**Kick-off: compact nitrogen gas spring for press tools**

Toolmakers need a small, repairable nitrogen gas spring to drive blank holders, strippers and cam slides. It must push hard from the first millimetre and fit tools that are already laid out. Plan for 10,000 a year.

**Force and travel**
- At least 4.2 kN at the start of travel. Customers' charging sets give at most 150 bar at 20 °C.
- Toolrooms must be able to set the force down to 1.8 kN without lifting the spring out of its pocket.
- Tools use 22 mm of travel. Toolmakers want about a tenth of the rated stroke left unused.
- In a slow stroke at 20 °C, the end force is at most 1.6 times the starting force.

**Fit**
- Pocket: 46 mm across, with a flat floor.
- Existing flanges and foot plates fit a 45.2 ±0.1 mm body. Their wire rings need round grooves of 1 mm radius, centred on the body's surface 41.5 and 7 mm above its base.
- Charging heads have an M6 x 1 thread.
- The spring pushes on a hardened flat plate. The tool guides that plate, so no side load is intended.
- Free height at most 95 mm; mass at most 0.6 kg.

**Duty**
- 60 strokes a minute, up to 1.4 m/s, at 10 to 70 °C, among drawing oil, scale and slivers.
- 800,000 strokes between services. Customers renew the seals in their own toolrooms.

**Safety**
- Nothing may yield at 1.5 times the highest gas pressure in service.
- A charged spring must not come apart with hand tools.

**Our means**
We are an ordinary tooling-components firm with milling, grinding, turning, sawing and assembly. Outside suppliers offer forging, castings, sheet and wire work, plastics and rubber moulding, heat treatment, plating, fasteners, printing and standard seals.

**Design reasoning**

## What 150 bar and 22 mm demand

Force is pressure times sealed area, so 4.2 kN at 15 MPa needs 280 mm². An 18 mm rod has 254 mm² and gives 3.8 kN, which is too little. A 20 mm rod has 314 mm² and gives 4,712 N. A 22 mm rod also works, but raises the load on the rod and its stop by a fifth.

With a tenth of the stroke unused, 22 mm of travel needs 22 / 0.9 = 24.4 mm. I rate the stroke at 25 mm.

The load cases are:

- **At rest, 150 bar:** the gas holds the rod out against its stop with 4.7 kN.
- **Fast stroke, hot:** I allow for 80 °C. Nitrogen at this density is stiffer than an ideal gas, and I estimate a peak of 350 bar, still to be tested. The rod then carries 35 x 314 = 11 kN.

## Where to seal, close and charge

| Choice | Taken | Alternative | Why it loses |
|---|---|---|---|
| Sliding seal | on the rod, in a fixed guide | on a piston in the 37 mm bore | it sweeps 1,075 mm² x 25 mm = 26.9 cm³, nearly all the gas there is |
| Closure | round-wire lock ring, trapped by the guide | threaded guide, M39 x 1.5 | it leaves a similar wall, but can be unscrewed under charge |
| Charging port | in the rod's end | in the base | a plain floor deep enough for the 21.5 mm to the valve seat makes the spring 97.5 mm high, and it must leave its pocket to be charged |

Since the sliding seal is on the rod, gas surrounds its 30 mm collar. The collar is only a stop and needs no fine bore.

## Stacking the height

From the base up: 6 mm floor, 0.5 mm reserve, 25 mm stroke, 3.5 mm collar and 21 mm of guide above the stop face. That makes a 56 mm tube. The rod stands 1 mm proud at full stroke, so the free height is 56 + 25 + 1 = 82 mm.

The cavity holds about 32 cm³. The rod's 10 x 25 mm passage provides 2.0 cm³ of that. With 3.5 ml of oil for the seal, 28.5 cm³ of gas remains. The rod displaces 314 x 25 = 7.85 cm³, so an ideal gas rises by 28.5 / 20.65 = 1.38. For real nitrogen I estimate 1.44, or 6.8 kN.

## Holding 350 bar in a 45.2 mm body

- **Chamber wall:** 38 mm inside leaves 3.6 mm. Hoop stress at the inner face is 35 x (22.6² + 19²) / (22.6² - 19²) = 204 MPa. The upper mounting groove leaves 3.1 mm round the 37 mm bore: 35 x (21.6² + 18.5²) / (21.6² - 18.5²) = 228 MPa.
- **Floor:** as a clamped plate, 0.75 x 35 x 19² / 6² = 263 MPa. An R4 corner joins it to the wall.
- **Lock ring:** with the rod pressed in, the gas acts on the guide between bore and rod: 35 x (1,075 - 314) = 26.6 kN. The 2 mm wire covers 320°, so its shear area is π x 37 x 2 x 320/360 = 207 mm², at 129 MPa.

I estimate local peaks of 400 MPa at the floor's corner and 420 MPa at the lock groove. Quenched and tempered 42CrMo4 yields at roughly 650 to 750 MPa, depending on bar size.

The ring is sprung in while the guide is pushed below the groove. The guide is then drawn up until its hollow shoulder meets the ring. Its 34.8 mm land stands inside the ring's 35 mm opening, so the ring cannot close. More pressure only seats the joint harder.

## Guiding, sealing and wiping one rod

All the rod's rings sit in the guide. From the gas side up:

1. **Rod seal:** a bought 20 x 26 x 5 polyurethane U-cup with an acetal anti-extrusion ring. It snaps over a 24 mm ledge. A 1.2 mm steel wall behind it takes the gas load.
2. **Bushing:** a bought 20 x 23 x 10 wrapped bush, pressed in from the mouth against that wall.
3. **Scraper:** two lips. The outer lip stands 0.4 mm above the guide. The inner one stays on the rod's cylinder to the end of travel.

Outside the guide, a 32 x 2.5 O-ring works in a 2.0 mm radial space, a squeeze of about 20%. A PTFE back-up ring on its air side stops extrusion. The O-ring has to cross the lock groove at assembly, so the groove's lower flank is a 15° ramp.

## A valve inside the rod

A bought M6 valve core seals on a cone 21.5 mm below the rod's end. The charging head uses the same M6 thread above it. A sunk cover screw with its own O-ring closes the port and is a second seal. Its head lies 1.3 mm below the rod's end, clear of the plate.

## Making 10,000 a year

| Piece | Material | Process | What it asks of the shape |
|---|---|---|---|
| Tube | 42CrMo4 | turned from bar, blackened | bore and lock groove in one chucking; lead-ins |
| Guide | 42CrMo4 | turned, blackened | bush seat and outside in one chucking |
| Rod | 42CrMo4 | turned, ground, hard chromed, polished | wheel run-out at the collar; ground 0.06 mm under size |
| Scraper | TPU | injection moulded | lips that stretch off the core |
| Dirt ring | TPU | injection moulded | shallow bead |
| Lock ring | spring steel | wire coiled and cut | gap wide enough to close into the bore |
| Cover screw | 23MnB4 | cold headed, thread and neck rolled, hardened, plated | upset head, rolled neck |
| Label | PET film | die cut | rounded corners |

The turned parts need no special blanks at this volume. The two soft rings justify moulds because their lips and bead repeat in every piece. Bushing, seals, back-up ring and valve core are bought, and their standard seats set many of the guide's and rod's sizes.

## Putting it together

1. Press the bushing into the guide. Snap in the rod seal and scraper, then fit the back-up ring and O-ring.
2. Pass the oiled rod up through the guide behind a fitting cone.
3. Pour oil into the tube and push rod and guide below the lock groove.
4. Spring in the lock ring and draw the guide up to it.
5. Fit the valve core, charge and leak-test.
6. Fit the cover screw with its O-ring, the dirt ring and the label.

For service, the spring is vented, the dirt ring prised out, the guide tapped down and the lock ring hooked out.

## Check against the brief

| Target | Verdict |
|---|---|
| Start force 4.2 kN | met: 4,712 N at 150 bar |
| Down to 1.8 kN, set in the pocket | met: 50 bar gives 1,571 N; the port faces out of the pocket |
| 22 mm travel, a tenth unused | met: 25 mm, plus 0.5 mm before the floor |
| End force ratio 1.6, slow, 20 °C | to be tested: 1.38 as an ideal gas, 1.44 estimated |
| 46 mm pocket, flat floor | met: 45.3 mm across the label; plain base |
| Body and mounting grooves | met: 45.2 ±0.1 mm; R1 at 7 and 41.5 mm |
| M6 x 1 charging head | thread met; it starts 6.5 mm below the rod's end, so the head's reach is to be tested |
| Free height 95 mm | met: 82 mm |
| Mass 0.6 kg | met: tube 0.27, rod 0.11, guide 0.09, rest 0.03, about 0.5 kg, so these three can all be steel |
| Speed, rate, temperature, dirt, 800,000 strokes | to be tested |
| Seals renewed in a toolroom | met: once the spring is vented, the guide comes out with its seals |
| No yield at 1.5 times peak pressure | to be tested: 420 MPa x 1.5 = 630 MPa at the lock groove is close to the lower yield figure, and the bought valve core and rod seal are rated at 400 bar, not 525. Before release, the groove's peak must be worked out against the yield guaranteed for the tube's bar size, and the core and seal must be shown by their makers to bear 525 bar or be replaced |
| Closed to hand tools when charged | missed at the port: a valve tool can unscrew the core under charge. Before release, the core must be held so that it cannot leave through the port under charge. Still to be worked out is a valve that goes in from the rod's passage and bears on a shoulder, so that the gas presses it home, with its seal and its renewal. The guide isn't shown to hold either: at 50 bar, pushing it down takes at least 5 x 761 = 3.8 kN, which a screw clamp can give, and a spring that has leaked needs less. It lacks a catch that keeps the lock ring trapped until the gas is out |

Of these weak spots I accept the last two, but not the first:

- **No relief device.** Nothing vents the gas after overstroke, overpressure or a free return of the rod. A stroke stores about 140 J, so the rod must never fly out freely, and the spring is no press stop. Before release, it needs relief for all three cases, and this need is missed. Still to be worked out are the path by which the gas leaves in each case, and the overtravel, pressure or return speed that opens it. The pressure must lie above the 350 bar peak, but below what the tube, guide, valve and rod seal can all bear; the bought core and seal are rated at only 400 bar. Each case then needs trials. The model still lacks this relief, the means to hold the valve core and the catch for the lock ring.
- **Short guidance.** With 0.10 mm of play, the 10 mm bush lets the rod cock by 0.6°, about 0.3 mm at its extended end. A 15 mm bush would fit the height limit, but I keep the spring short because the tool guides the plate.
- **Outer scraper lip.** It runs onto the rod's rounded nose in the last 0.7 mm of stroke. The inner lip wipes alone there.

design.py (build123d, millimetres) builds the pieces and their assembly, and ends with product, the parts list, where each made piece names the folder of its shop programs. Its other words: bodies: what moves as one, the first standing still; joins: how the copies of a body hold; joints: a tree, each at 0 in the pose drawn; after: joints that move first; holds_by: the pair that keeps a setting, or hand, or load; flexible: thin and springy; stops: copies that meet at the end of a range; order: each copy with the way it comes from, and how far; show: about six seconds of the product at work; comes_out: pulls right out; tube: a soft hose that may be pinched shut; part_of: the larger machine; yearly: how many are made in a year; spec: the ratings, loads, sizes and flows of such a product; aside: pushed off its place meanwhile; fills: oil, gas, sand, potting or vacuum in a vessel, not drawn; tolerances: datums, sizes and fits that matter, by piece.

FILE: design.py
"""Nitrogen gas spring for press tools: 4.7 kN at 150 bar, 25 mm stroke, charged through the rod."""
from math import cos, pi, radians, sin, tan

from build123d import *


STROKE = 25
CHARGE_BAR, PEAK_BAR = 150, 350  # at 20 C extended; at 80 C at the end of a fast stroke, as a real gas
START_FORCE = 4700  # it rises to 6800 in a slow stroke at 20 C
GAS_ML, OIL_ML = 28.5, 3.5
EDGE = 0.2  # broken edges

# Tube
TUBE_D, TUBE_H, TUBE_CHAMFER = 45.2, 56, 0.8
MOUNT_R, MOUNT_Z = 1, (7, 41.5)  # grooves for the wire rings of the series' foot plate and flange
BORE_D = 37
LEAD_ANGLE = 20  # of the lead-ins for O-rings and bushing
MOUTH_LEAD = 2  # opens wider than the guide's O-ring
FLOOR_Z, FLOOR_R = 6, 4
CHAMBER_D, CHAMBER_TOP = 38, 31
LOCK_WIRE, LOCK_GROOVE_R, LOCK_Z = 2, 1.05, 51.5  # the form of DIN 7993 B, in a size of its own
LOCK_GAP, LOCK_RAMP = 40, 15  # degrees: between the ring's ends; of the groove's lower flank and the guide's nose

# Rod
ROD_D, ROD_TOP, NOSE_R = 20, 82, 1.3
ROD_L = 50.5
ROD_UNDER = 0.06  # ground under size; the chrome, polished to Ra 0.1, brings it to 20 f7
COLLAR_D, COLLAR_H, COLLAR_CHAMFER = 30, 3.5, 0.3  # it stops on solid steel outside the seal's groove
RELIEF_R, RELIEF_DEPTH = 1, 0.2  # run-out for the grinding wheel
PORT_D, PORT_PITCH = 6, 1  # charging port, ISO 261 M6
RECESS_D, RECESS_CHAMFER = 8.5, 0.3
RECESS_DEPTH = 3.8
GLAND_D, GLAND_H, GLAND_LEAD = 6.6, 2.7, 1  # room for the screw's O-ring; the lead-in opens wider than the ring
THREAD_DEPTH, SEAT_DEPTH = 19.8, 21.5  # from the rod's top; the tap goes 3 pitches past the seated valve's thread
TAP_DRILL, DRILL_POINT = 5, 140
PASSAGE_D, PASSAGE_L = 10, 25  # part of the gas space
SEAT_D, SEAT_BORE, SEAT_ANGLE = 3.9, 3, 90  # cone for the valve's seal

# Guide
GUIDE_TOP_D, GUIDE_MOUTH_D = 31, 23.5
GUIDE_H, GUIDE_PLAY, GUIDE_LEAD = 23, 0.06, 2
LAND_PLAY = 0.2  # inside the lock ring
THROAT_D, HEEL_WALL = 20.5, 1.2  # the wall behind the rod seal takes its gas load and seats the bushing
LEDGE_D, LEDGE_CHAMFER = 24, 0.6  # the rod seal snaps over this ledge into its half-open groove
SKIRT_D = 32  # clear of the collar
MOUTH_H = 1  # above the scraper's groove
SEAL_D, SEAL_GROOVE_H = 26, 5.5
ORING_ID, ORING_CORD = 32, 2.5
ORING_GROOVE_D, ORING_GROOVE_H = 33, 4.7  # after ISO 3601-2, one back-up ring
ORING_GROOVE_Z = 7.5  # the land below it spans the lock groove as the guide goes in

# Rings in and on the guide
BUSH_D, BUSH_H, BUSH_LEAD, END_PLAY = 23, 10, 0.6, 0.3  # ISO 3547 wrapped bush, in an H7 seat
SEAL_H, SEAL_VEE, SEAL_LIP, HEEL_RELIEF = 5, 4, 0.8, 0.1
HEEL_RING_D, HEEL_RING_H = 22.5, 1.2  # the seal's anti-extrusion ring
LIP_GRIP, LIP_BEVEL = 0.3, 0.8  # free lips reach into what they press on
SCRAPER_D, SCRAPER_PROUD, CROWN_R = 23.2, 0.4, 0.9  # the crown stays under the end of the bottomed rod
SCRAPER_FOOT, SCRAPER_BORE, FOOT_GRIP, SCRAPER_GRIP = 1.8, 21.2, 0.1, 0.45
WIPE_Z, WIPE_GRIP, WIPE_RELIEF = 1.9, 0.15, 0.5  # a second lip, which the rod's rounded nose never reaches
BACKUP_H, SCARF_ANGLE = 1.4, 60
DIRT_H, DIRT_GRIP = 3.5, 0.15
BEAD_R, BEAD_H = 1, 0.4  # the dirt ring's snap bead

# Cover screw and valve core
HEAD_D, SOCKET_AF, SOCKET_SINK_D = 8.2, 3.05, 3.7  # ISO 4762 socket for a 3 mm ISO 2936 key
HEAD_H, SOCKET_DEPTH = 2.5, 2
SCREW_L, TIP_CHAMFER = 8.5, 0.6
PILOT_D, PILOT_H, NECK_D = 6.5, 1.2, 5.1  # the pilot keeps the O-ring on the neck, below the gland's lead-in
SCREW_ORING_ID, SCREW_ORING_CORD = 5, 1
VALVE_HEAD_H, VALVE_BARREL_D, VALVE_BARREL_H = 3, 3.8, 4.8
VALVE_NOSE_D, VALVE_NOSE_H, VALVE_BORE = 2.6, 6, 1.8
PIN_D, PIN_PROUD, POPPET_H, VALVE_LIFT = 0.9, 0.8, 1.5, 0.8

# Label
LABEL_H, LABEL_Z, LABEL_R, LABEL_T = 28, 12, 2, 0.1
LABEL_EDGE = 222  # degrees from +x to its near edge
LABEL_ARC = 100  # degrees round the tube

# Radii and heights that follow; each piece's heights count from its own underside
TUBE_R, BORE_R, ROD_R = TUBE_D / 2, BORE_D / 2, (ROD_D - ROD_UNDER) / 2
GUIDE_R = (BORE_D - GUIDE_PLAY) / 2
LAND_R = (BORE_D - LOCK_WIRE - LAND_PLAY) / 2
LEAD, RAMP = tan(radians(LEAD_ANGLE)), tan(radians(LOCK_RAMP))
POINT = tan(radians(90 - DRILL_POINT / 2))
SEAT_RISE = tan(radians(90 - SEAT_ANGLE / 2))
BORE_END = CHAMBER_TOP + (CHAMBER_D / 2 - BORE_R) / LEAD
ROD_Z, GUIDE_Z = ROD_TOP - ROD_L, TUBE_H - GUIDE_H
HEAD_Z, SEAT_Z = ROD_L - RECESS_DEPTH, ROD_L - SEAT_DEPTH  # in the rod
STOP_Z = ROD_Z + COLLAR_H - GUIDE_Z  # from here on, in the guide
SHOULDER_Z, DIRT_Z = LOCK_Z - GUIDE_Z, GUIDE_H - DIRT_H
SCRAPER_Z = GUIDE_H - MOUTH_H - SCRAPER_FOOT
SCRAPER_H = GUIDE_H + SCRAPER_PROUD - SCRAPER_Z
BUSH_Z = SCRAPER_Z - END_PLAY - BUSH_H
SEAL_TOP = BUSH_Z - HEEL_WALL
BACKUP_Z = ORING_GROOVE_Z + ORING_GROOVE_H - BACKUP_H
GUIDE_GROOVES = [(SEAL_D, SEAL_TOP - SEAL_GROOVE_H, SEAL_GROOVE_H), (SEAL_D, SCRAPER_Z, SCRAPER_FOOT)]  # diameter, lower wall, height
RAMP_TOP = (BORE_R + LOCK_GROOVE_R * cos(radians(LOCK_RAMP)), LOCK_Z - LOCK_GROOVE_R * sin(radians(LOCK_RAMP)))  # in the tube
RAMP_FOOT = (BORE_R, LOCK_Z - LOCK_GROOVE_R / sin(radians(LOCK_RAMP)))
UP = (Align.CENTER, Align.CENTER, Align.MIN)


def make_tube():
    with BuildPart() as tube:
        with BuildSketch(Plane.XZ) as section:
            Polygon((0, 0), (TUBE_R, 0), (TUBE_R, TUBE_H), (BORE_R + MOUTH_LEAD * LEAD, TUBE_H),
                    (BORE_R, TUBE_H - MOUTH_LEAD), (BORE_R, BORE_END), (CHAMBER_D / 2, CHAMBER_TOP),
                    (CHAMBER_D / 2, FLOOR_Z), (0, FLOOR_Z), align=None)
            fillet(section.vertices().group_by(Axis.Y)[1].sort_by(Axis.X)[-1], FLOOR_R)
            chamfer(section.vertices().group_by(Axis.X)[-1], TUBE_CHAMFER)
            with Locations([(TUBE_R, z) for z in MOUNT_Z]):
                Circle(MOUNT_R, mode=Mode.SUBTRACT)
            with Locations((BORE_R, LOCK_Z)):
                Circle(LOCK_GROOVE_R, mode=Mode.SUBTRACT)
            Polygon(RAMP_FOOT, RAMP_TOP, (BORE_R, LOCK_Z), align=None, mode=Mode.SUBTRACT)  # eases the O-ring past
            fillet(section.vertices().sort_by_distance((BORE_R, LOCK_Z + LOCK_GROOVE_R))[0], EDGE)
        revolve(axis=Axis.Z)
    return tube.part


def make_rod():
    passage, drill, seat, throat = PASSAGE_D / 2, TAP_DRILL / 2, SEAT_D / 2, SEAT_BORE / 2
    relief = (ROD_R - RELIEF_DEPTH + RELIEF_R, COLLAR_H + RELIEF_R)
    with BuildPart() as rod:
        with BuildSketch(Plane.XZ) as section:
            Rectangle(COLLAR_D / 2, COLLAR_H, align=Align.MIN)
            Rectangle(ROD_R, ROD_L, align=Align.MIN)
            chamfer(section.vertices().group_by(Axis.X)[-1], COLLAR_CHAMFER)
            fillet(section.vertices().group_by(Axis.Y)[-1].sort_by(Axis.X)[-1], NOSE_R)
            Rectangle(*relief, align=Align.MIN)  # the relief runs out into the collar as its root fillet
            with Locations(relief):
                Circle(RELIEF_R, mode=Mode.SUBTRACT)
        revolve(axis=Axis.Z)
        with BuildSketch(Plane.XZ):  # gas passage, valve seat, thread, O-ring gland, recess for the screw's head
            Polygon((0, 0), (passage + COLLAR_CHAMFER, 0), (passage, COLLAR_CHAMFER), (passage, PASSAGE_L),
                    (throat, PASSAGE_L + (passage - throat) * POINT), (throat, SEAT_Z - (seat - throat) * SEAT_RISE),
                    (seat, SEAT_Z), (drill, SEAT_Z + (drill - seat) * POINT), (drill, ROD_L - THREAD_DEPTH),
                    (PORT_D / 2, ROD_L - THREAD_DEPTH), (PORT_D / 2, HEAD_Z - GLAND_H),
                    (GLAND_D / 2, HEAD_Z - GLAND_H), (GLAND_D / 2, HEAD_Z - GLAND_LEAD), (GLAND_D / 2 + GLAND_LEAD * LEAD, HEAD_Z),
                    (RECESS_D / 2, HEAD_Z), (RECESS_D / 2, ROD_L - RECESS_CHAMFER),
                    (RECESS_D / 2 + RECESS_CHAMFER, ROD_L), (0, ROD_L), align=None)
        revolve(axis=Axis.Z, mode=Mode.SUBTRACT)
    return rod.part


def make_guide():
    with BuildPart() as guide:
        with BuildSketch(Plane.XZ) as section:
            Polygon((THROAT_D / 2, 0), (GUIDE_R - GUIDE_LEAD * RAMP, 0), (GUIDE_R, GUIDE_LEAD),
                    (GUIDE_R, SHOULDER_Z - LOCK_WIRE / 2), (LAND_R, SHOULDER_Z - LOCK_WIRE / 2), (LAND_R, DIRT_Z),
                    (GUIDE_TOP_D / 2, DIRT_Z), (GUIDE_TOP_D / 2, GUIDE_H), (THROAT_D / 2, GUIDE_H), align=None)
            fillet(section.vertices().group_by(Axis.Y)[2].sort_by(Axis.X)[0], LOCK_WIRE / 2)  # cradles the lock ring
            with Locations((GUIDE_TOP_D / 2 - BEAD_H + BEAD_R, DIRT_Z + DIRT_H / 2)):
                Circle(BEAD_R, mode=Mode.SUBTRACT)
            with Locations((ORING_GROOVE_D / 2, ORING_GROOVE_Z)):
                Rectangle(ORING_CORD, ORING_GROOVE_H, align=Align.MIN, mode=Mode.SUBTRACT)
            for d, z, height in [(SKIRT_D, 0, STOP_Z), (LEDGE_D, 0, SEAL_TOP), *GUIDE_GROOVES,
                                 (BUSH_D, BUSH_Z, GUIDE_H), (GUIDE_MOUTH_D, GUIDE_H - MOUTH_H, MOUTH_H)]:
                with Locations((0, z)):
                    Rectangle(d / 2, height, align=Align.MIN, mode=Mode.SUBTRACT)
            Polygon((BUSH_D / 2, SCRAPER_Z - BUSH_LEAD), (BUSH_D / 2 + BUSH_LEAD * LEAD, SCRAPER_Z), (0, SCRAPER_Z),
                    align=None, mode=Mode.SUBTRACT)
            chamfer(section.vertices().sort_by_distance((LEDGE_D / 2, STOP_Z))[0], LEDGE_CHAMFER)
            chamfer(section.vertices().group_by(Axis.Y)[-1], EDGE)
        revolve(axis=Axis.Z)
    return guide.part


def make_guide_bushing():
    """Steel strip lined with bronze and PTFE, sold 0.05 oversize; drawn as pressed in, its butt joint shut."""
    inner, outer, end = ROD_D / 2, BUSH_D / 2, BUSH_D / 2 - BUSH_LEAD * LEAD
    with BuildPart() as bushing:
        with BuildSketch(Plane.XZ) as section:
            Polygon((inner, 0), (end, 0), (outer, BUSH_LEAD), (outer, BUSH_H - BUSH_LEAD), (end, BUSH_H), (inner, BUSH_H), align=None)
            chamfer(section.vertices().group_by(Axis.X)[0], EDGE)
        revolve(axis=Axis.Z)
    return bushing.part


def make_rod_seal():
    """U-cup, lips down toward the gas; the flanks stand back behind the lips."""
    outer, middle, root = SEAL_D / 2, (SEAL_D + ROD_D) / 4, SEAL_H / 2
    with BuildPart() as seal:
        with BuildSketch(Plane.XZ) as section:
            Polygon((ROD_R + HEEL_RELIEF, SEAL_H), (ROD_R + HEEL_RELIEF, root), (ROD_R - LIP_GRIP, LIP_BEVEL), (ROD_R, 0),
                    (ROD_R + SEAL_LIP, 0), (middle, SEAL_VEE), (outer - SEAL_LIP, 0), (outer, 0), (outer + LIP_GRIP, LIP_BEVEL),
                    (outer - HEEL_RELIEF, root), (outer - HEEL_RELIEF, SEAL_H), align=None)
            fillet(section.vertices().group_by(Axis.Y)[-2], EDGE)
            with Locations((0, SEAL_H - HEEL_RING_H)):
                Rectangle(HEEL_RING_D / 2, HEEL_RING_H, align=Align.MIN, mode=Mode.SUBTRACT)
        revolve(axis=Axis.Z)
    return seal.part


def make_heel_ring():
    with BuildPart() as ring:
        Cylinder(HEEL_RING_D / 2, HEEL_RING_H, align=UP)
        Hole(ROD_D / 2)
    return ring.part


def make_scraper():
    """Two lips; the foot grips its groove, and the neck is free to give."""
    foot, neck, wipe = SEAL_D / 2 + FOOT_GRIP, SCRAPER_D / 2, ROD_R - WIPE_GRIP
    with BuildPart() as scraper:
        with BuildSketch(Plane.XZ) as section:
            Polygon((SCRAPER_BORE / 2, 0), (foot, 0), (foot, SCRAPER_FOOT), (neck, SCRAPER_FOOT), (neck, SCRAPER_H),
                    (ROD_R - SCRAPER_GRIP, SCRAPER_H), (wipe + WIPE_RELIEF, WIPE_Z + WIPE_RELIEF), (wipe, WIPE_Z), align=None)
            fillet(section.vertices().group_by(Axis.Y)[-1].sort_by(Axis.X)[-1], CROWN_R)
        revolve(axis=Axis.Z)
    return scraper.part


def make_dirt_ring():
    inner, outer = GUIDE_TOP_D / 2, BORE_R + DIRT_GRIP
    with BuildPart() as ring:
        with BuildSketch(Plane.XZ) as section:
            with Locations((inner, 0)):
                Rectangle(outer - inner, DIRT_H, align=Align.MIN)
            chamfer(section.vertices(), EDGE)
            with Locations((inner - BEAD_H + BEAD_R, DIRT_H / 2)):
                Circle(BEAD_R)
        revolve(axis=Axis.Z)
    return ring.part


def make_lock_ring():
    with BuildPart() as ring:
        with BuildSketch(Plane.XZ), Locations((BORE_R, 0)):
            Circle(LOCK_WIRE / 2)
        revolve(axis=Axis.Z, revolution_arc=360 - LOCK_GAP)
    return ring.part


def make_cover_screw():
    """The head bears on z = 0."""
    with BuildPart() as screw:
        with BuildSketch(Plane.XZ) as section:
            Polygon((0, -SCREW_L), (PORT_D / 2, -SCREW_L), (PORT_D / 2, -GLAND_H), (NECK_D / 2, -GLAND_H), (NECK_D / 2, -PILOT_H),
                    (PILOT_D / 2, -PILOT_H), (PILOT_D / 2, 0), (HEAD_D / 2, 0), (HEAD_D / 2, HEAD_H), (0, HEAD_H), align=None)
            fillet(section.vertices().group_by(Axis.Y)[-2].sort_by(Axis.X)[0], EDGE)
            fillet(section.vertices().group_by(Axis.Y)[-1].sort_by(Axis.X)[-1], EDGE)
            chamfer(section.vertices().group_by(Axis.Y)[0].sort_by(Axis.X)[-1], TIP_CHAMFER)
        revolve(axis=Axis.Z)
        with BuildSketch(Plane.XY.offset(HEAD_H)):
            RegularPolygon(SOCKET_AF / 2, 6, major_radius=False)
        extrude(amount=-SOCKET_DEPTH, mode=Mode.SUBTRACT)
        with Locations((0, 0, HEAD_H - SOCKET_SINK_D / 2)):
            Cone(0, SOCKET_SINK_D / 2, SOCKET_SINK_D / 2, align=UP, mode=Mode.SUBTRACT)
    return screw.part


def make_label():
    with BuildPart() as label:
        with BuildSketch(Plane.XZ), Locations((TUBE_R, 0)):
            Rectangle(LABEL_T, LABEL_H, align=Align.MIN)
        revolve(axis=Axis.Z, revolution_arc=LABEL_ARC)
        fillet(label.edges().group_by(SortBy.LENGTH)[0], LABEL_R)
    return label.part


def make_valve_body():
    """Slotted M6 head, barrel with its sealing cone, and nose; z = 0 is the rim of the rod's seat."""
    barrel, nose, top = VALVE_BARREL_D / 2, VALVE_NOSE_D / 2, VALVE_BARREL_H + VALVE_HEAD_H
    with BuildPart() as body:
        with BuildSketch(Plane.XZ):
            Polygon((VALVE_BORE / 2, -VALVE_NOSE_H), (nose, -VALVE_NOSE_H), (nose, (nose - SEAT_D / 2) * SEAT_RISE),
                    (barrel, (barrel - SEAT_D / 2) * SEAT_RISE), (barrel, VALVE_BARREL_H), (PORT_D / 2, VALVE_BARREL_H),
                    (PORT_D / 2, top), (VALVE_BORE / 2, top), align=None)
        revolve(axis=Axis.Z)
        with Locations((0, 0, top)):
            Box(PORT_D, PIN_D, VALVE_HEAD_H, mode=Mode.SUBTRACT)
    return body.part


def make_valve_pin():
    with BuildPart() as pin:
        with Locations((0, 0, -VALVE_NOSE_H)):
            Cylinder(PIN_D / 2, VALVE_NOSE_H + VALVE_BARREL_H + VALVE_HEAD_H + PIN_PROUD, align=UP)
        with Locations((0, 0, -VALVE_NOSE_H - POPPET_H)):
            Cylinder(VALVE_NOSE_D / 2, POPPET_H, align=UP)
    return pin.part


def make_backup_ring():
    with BuildPart() as ring:
        Cylinder(BORE_R, BACKUP_H, align=UP)
        Hole(ORING_GROOVE_D / 2)
        with Locations((BORE_R, 0, BACKUP_H / 2)):
            Box(BORE_R, EDGE, BORE_R, rotation=(SCARF_ANGLE, 0, 0), mode=Mode.SUBTRACT)
    return ring.part


def make_o_ring(inner_d, cord):
    with BuildPart() as ring:
        Torus((inner_d + cord) / 2, cord / 2)
    return ring.part


if __name__ == "__main__":
    assembly = Compound(children=[
        Location((0, 0, 0)) * make_tube(),  # Tube-1
        Location((0, 0, GUIDE_Z)) * make_guide(),  # Guide-1
        Location((0, 0, GUIDE_Z + BUSH_Z)) * make_guide_bushing(),  # Guide bushing-1
        Location((0, 0, GUIDE_Z + SEAL_TOP - SEAL_H)) * make_rod_seal(),  # Rod seal-1
        Location((0, 0, GUIDE_Z + SEAL_TOP - HEEL_RING_H)) * make_heel_ring(),  # Anti-extrusion ring-1
        Location((0, 0, GUIDE_Z + SCRAPER_Z)) * make_scraper(),  # Scraper-1
        Location((0, 0, GUIDE_Z + BACKUP_Z)) * make_backup_ring(),  # Back-up ring-1
        Location((0, 0, GUIDE_Z + (ORING_GROOVE_Z + BACKUP_Z) / 2)) * make_o_ring(ORING_ID, ORING_CORD),  # Guide O-ring-1
        Location((0, 0, LOCK_Z)) * make_lock_ring(),  # Lock ring-1
        Location((0, 0, GUIDE_Z + DIRT_Z)) * make_dirt_ring(),  # Dirt ring-1
        Location((0, 0, ROD_Z)) * make_rod(),  # Rod-1
        Location((0, 0, ROD_Z + SEAT_Z)) * make_valve_body(),  # Valve body-1
        Location((0, 0, ROD_Z + SEAT_Z)) * make_valve_pin(),  # Valve pin-1
        Location((0, 0, ROD_Z + HEAD_Z), (0, 0, 30)) * make_cover_screw(),  # Cover screw-1
        Location((0, 0, ROD_Z + HEAD_Z - (PILOT_H + GLAND_H) / 2)) * make_o_ring(SCREW_ORING_ID, SCREW_ORING_CORD),  # Screw O-ring-1
        Location((0, 0, LABEL_Z), (0, 0, LABEL_EDGE - LABEL_ARC)) * make_label(),  # Label-1
    ])

VALVE = "high-pressure nitrogen charging valve core M6, long barrel, spring-closed, 400 bar"
SEAL = f"gas spring rod seal {ROD_D} x {SEAL_D} x {SEAL_H}, polyurethane U-cup 93 Shore A with anti-extrusion ring, 400 bar"
NEWTONS_A_BAR = pi * ROD_D ** 2 / 40
ABOVE, BELOW = [0, 0, 1], [0, 0, -1]
CARTRIDGE = ["Rod-1", "Guide-1", "Guide bushing-1", "Rod seal-1", "Anti-extrusion ring-1", "Scraper-1", "Back-up ring-1", "Guide O-ring-1"]
TRAVEL = ROD_Z - FLOOR_Z  # the rated stroke, which the die ends, and a reserve before the rod meets the floor
COVER_OUT = 360 * SCREW_L / PORT_PITCH
LABEL_MIDDLE = radians(LABEL_EDGE - LABEL_ARC / 2)

product = {
    "name": "Nitrogen gas spring for press tools",
    "yearly": 10000,
    "part_of": "press tool",
    "pieces": {
        "Tube": {"folder": "tube", "material": "alloy steel 42CrMo4", "finish": "blackened steel"},
        "Guide": {"folder": "guide", "material": "alloy steel 42CrMo4", "finish": "blackened steel"},
        "Rod": {"folder": "rod", "material": "alloy steel 42CrMo4", "finish": "chrome",
                "threads": [{"male": False, "d": PORT_D, "pitch": PORT_PITCH,
                             "from": [0, 0, HEAD_Z - GLAND_H], "to": [0, 0, ROD_L - THREAD_DEPTH]}]},
        "Scraper": {"folder": "scraper", "material": "TPU", "finish": "#c9a020 plastic"},
        "Dirt ring": {"folder": "dirt_ring", "material": "TPU", "finish": "black plastic"},
        "Lock ring": {"folder": "lock_ring", "material": "spring steel", "finish": "blackened steel", "flexible": True},
        "Cover screw": {"folder": "cover_screw", "material": "bolt steel 23MnB4", "finish": "nickel",
                        "threads": [{"male": True, "d": PORT_D, "pitch": PORT_PITCH,
                                     "from": [0, 0, -GLAND_H], "to": [0, 0, -SCREW_L]}]},
        "Label": {"folder": "label", "material": "PET", "finish": "#d2b84a plastic", "flexible": True},
        "Guide bushing": {"bought": f"wrapped composite bush {ROD_D} x {BUSH_D} x {BUSH_H}", "finish": "tin-plated steel",
                          "material": "mild steel strip with sintered bronze and PTFE lining", "grams": 7.6},
        "Rod seal": {"bought": SEAL, "material": "TPU", "finish": "blue plastic", "grams": 1},
        "Anti-extrusion ring": {"bought": SEAL, "material": "acetal (POM)", "finish": "white plastic", "grams": 0.14},
        "Guide O-ring": {"bought": f"ORING {ORING_ID}x{ORING_CORD}", "material": "rubber NBR"},
        "Screw O-ring": {"bought": f"ORING {SCREW_ORING_ID}x{SCREW_ORING_CORD}", "material": "rubber NBR"},
        "Back-up ring": {"bought": f"back-up ring {ORING_GROOVE_D} x {BORE_D} x {BACKUP_H}, scarf-cut",
                         "material": "PTFE", "finish": "white plastic", "grams": 0.66, "flexible": True},
        "Valve body": {"bought": VALVE, "material": "brass", "finish": "brass", "grams": 1.1,
                       "threads": [{"male": True, "d": PORT_D, "pitch": PORT_PITCH,
                                    "from": [0, 0, VALVE_BARREL_H + VALVE_HEAD_H], "to": [0, 0, VALVE_BARREL_H]}]},
        "Valve pin": {"bought": VALVE, "material": "brass", "finish": "nickel", "grams": 0.13},
    },
    "bodies": {"tube": ["Tube-1"], "rod": ["Rod-1", "Valve body-1"], "pin": ["Valve pin-1"],
               "cover": ["Cover screw-1", "Screw O-ring-1"]},
    "joins": [["Lock ring-1", "Tube-1", "snap"], ["Dirt ring-1", "Guide-1", "snap"], ["Dirt ring-1", "Tube-1", "press"],
              ["Guide bushing-1", "Guide-1", "press"],
              ["Guide O-ring-1", "Guide-1", "snap"],  # stretched over the flange and let into its groove
              ["Label-1", "Tube-1", "glue"]],  # by its own adhesive
    "joints": [
        # The gas holds the rod out; the seal's grip holds it only when uncharged. It can also turn idly
        {"name": "stroke", "type": "slide", "on": "tube", "moves": "rod", "at": [0, 0, TUBE_H], "axis": BELOW,
         "range": [0, TRAVEL], "holds_by": ["Rod seal-1", "Rod-1"]},
        {"name": "cover", "type": "screw", "on": "rod", "moves": "cover", "at": [0, 0, ROD_Z + HEAD_Z], "axis": ABOVE,
         "pitch": PORT_PITCH, "range": [0, COVER_OUT], "comes_out": True, "holds_by": ["Cover screw-1", "Rod-1"]},
        # The supply or a venting tool opens it; the core's own spring and the charge shut it
        {"name": "valve", "type": "slide", "on": "rod", "moves": "pin", "at": [0, 0, ROD_Z + SEAT_Z], "axis": BELOW,
         "range": [0, VALVE_LIFT], "after": {"cover": COVER_OUT}, "holds_by": "load"},
    ],
    "stops": [{"joint": "stroke", "at": 0, "between": ["Rod-1", "Guide-1"]},
              {"joint": "stroke", "at": TRAVEL, "between": ["Rod-1", "Tube-1"]},
              {"joint": "cover", "at": 0, "between": ["Cover screw-1", "Rod-1"]},
              {"joint": "valve", "at": 0, "between": ["Valve pin-1", "Valve body-1"]}],
    "order": [
        {"put": ["Tube-1"]},
        # The rod seal is snapped and the scraper folded into its groove; the outer rings are spread
        {"group": "guide", "steps": [
            {"put": ["Guide-1"]},
            {"put": ["Guide bushing-1"], "from": ABOVE, "travel": 15},
            {"put": ["Rod seal-1", "Anti-extrusion ring-1"], "from": BELOW, "travel": 15},
            {"put": ["Scraper-1"], "from": ABOVE, "travel": 10},
            {"put": ["Back-up ring-1"], "from": BELOW, "travel": 15},
            {"put": ["Guide O-ring-1"], "from": BELOW, "travel": 15},
            {"put": ["Rod-1"], "from": BELOW, "travel": 55}]},  # oiled, behind a fitting cone screwed into its port
        {"put": ["@guide"], "from": ABOVE, "travel": 30},  # the oil is poured in first
        # Rod and guide go below the groove, the ring is closed into the bore, and they are drawn back up to it
        {"put": ["Lock ring-1"], "from": ABOVE, "travel": 35, "aside": {copy: [0, 0, -8] for copy in CARTRIDGE}},
        {"put": ["Valve body-1", "Valve pin-1"], "from": ABOVE, "travel": 35},  # then the spring is charged
        {"group": "cover", "steps": [{"put": ["Cover screw-1"]}, {"put": ["Screw O-ring-1"], "from": BELOW, "travel": 10}]},
        {"put": ["@cover"], "from": ABOVE, "travel": 20},
        {"put": ["Dirt ring-1"], "from": ABOVE, "travel": 35},
        {"put": ["Label-1"], "from": [cos(LABEL_MIDDLE), sin(LABEL_MIDDLE), 0], "travel": 20},
    ],
    "show": [{"move": {"stroke": depth}, "seconds": 1.5} for depth in (STROKE, 0, STROKE, 0)],
    "fills": [{"in": "Tube-1", "of": "nitrogen", "litres": GAS_ML / 1000}, {"in": "Tube-1", "of": "mineral oil", "litres": OIL_ML / 1000}],
    "tolerances": {
        "Tube": {"general": "ISO 2768-fH", "datums": [[BORE_R, 0, MOUNT_Z[1]]],
                 "features": [{"at": [BORE_R, 0, MOUNT_Z[1]], "size": "H8", "ra": 0.8},
                              {"at": [TUBE_R, 0, TUBE_H / 2], "size": [-0.1, 0.1]}]},
        "Guide": {"general": "ISO 2768-fH", "datums": [[COLLAR_D / 2 - 1, 0, STOP_Z], [GUIDE_R, 0, GUIDE_H * 2 / 3]],
                  "features": [{"at": [GUIDE_R, 0, GUIDE_H * 2 / 3], "size": "h8"},
                               {"at": [LAND_R, 0, (SHOULDER_Z + DIRT_Z) / 2], "size": "h9"},
                               {"at": [THROAT_D / 2, 0, SEAL_TOP + HEEL_WALL / 2], "size": "H9"},
                               {"at": [ORING_GROOVE_D / 2, 0, BACKUP_Z], "size": "h9", "ra": 0.8},
                               {"at": [BUSH_D / 2, 0, BUSH_Z + BUSH_H / 2], "size": "H7", "position": 0.05},
                               {"at": [SEAL_D / 2, 0, SCRAPER_Z + SCRAPER_FOOT / 2], "size": "H9"},
                               {"at": [SEAL_D / 2, 0, SEAL_TOP - SEAL_H / 2], "size": "H9", "ra": 0.8}]},
        "Rod": {"general": "ISO 2768-fH", "datums": [[COLLAR_D / 2 - 1, 0, COLLAR_H], [ROD_R, 0, ROD_L / 2]],
                "features": [{"at": [ROD_R, 0, ROD_L / 2], "size": "h6", "ra": 0.2},
                             {"at": [GLAND_D / 2, 0, HEAD_Z - GLAND_H / 2], "size": "H9", "ra": 0.8}]},
    },
    "spec": {
        "size": [TUBE_D, TUBE_D, ROD_TOP], "grams": 500, "celsius": [0, 80],
        "mates": [["Rod-1", "M6"], ["Tube-1", "die pocket 46"], ["Tube-1", "flange groove R1"], ["Tube-1", "foot groove R1"]],
        "loads": [{"in": "Tube-1", "bar": PEAK_BAR},
                  {"on": "Rod-1", "newtons": round(PEAK_BAR * NEWTONS_A_BAR), "way": BELOW, "at": [0, 0, ROD_TOP]}],
        # The press drives the rod in, and the gas on the rod's own area pushes back: drive and output are one joint
        "work": [{"drive": "stroke", "by": "fluid", "out": "stroke", "travel": STROKE, "newtons": START_FORCE,
                  "rated": round(CHARGE_BAR * NEWTONS_A_BAR)}],
        "flows": [{"of": "nitrogen", "bar": CHARGE_BAR, "in": [GLAND_D / 2, 0, ROD_TOP - 2 * RECESS_CHAMFER], "out": [0, 0, 2 * FLOOR_Z],
                   "open": {"cover": COVER_OUT, "valve": VALVE_LIFT}, "shut": {"cover": COVER_OUT, "valve": 0}}],
    },
}
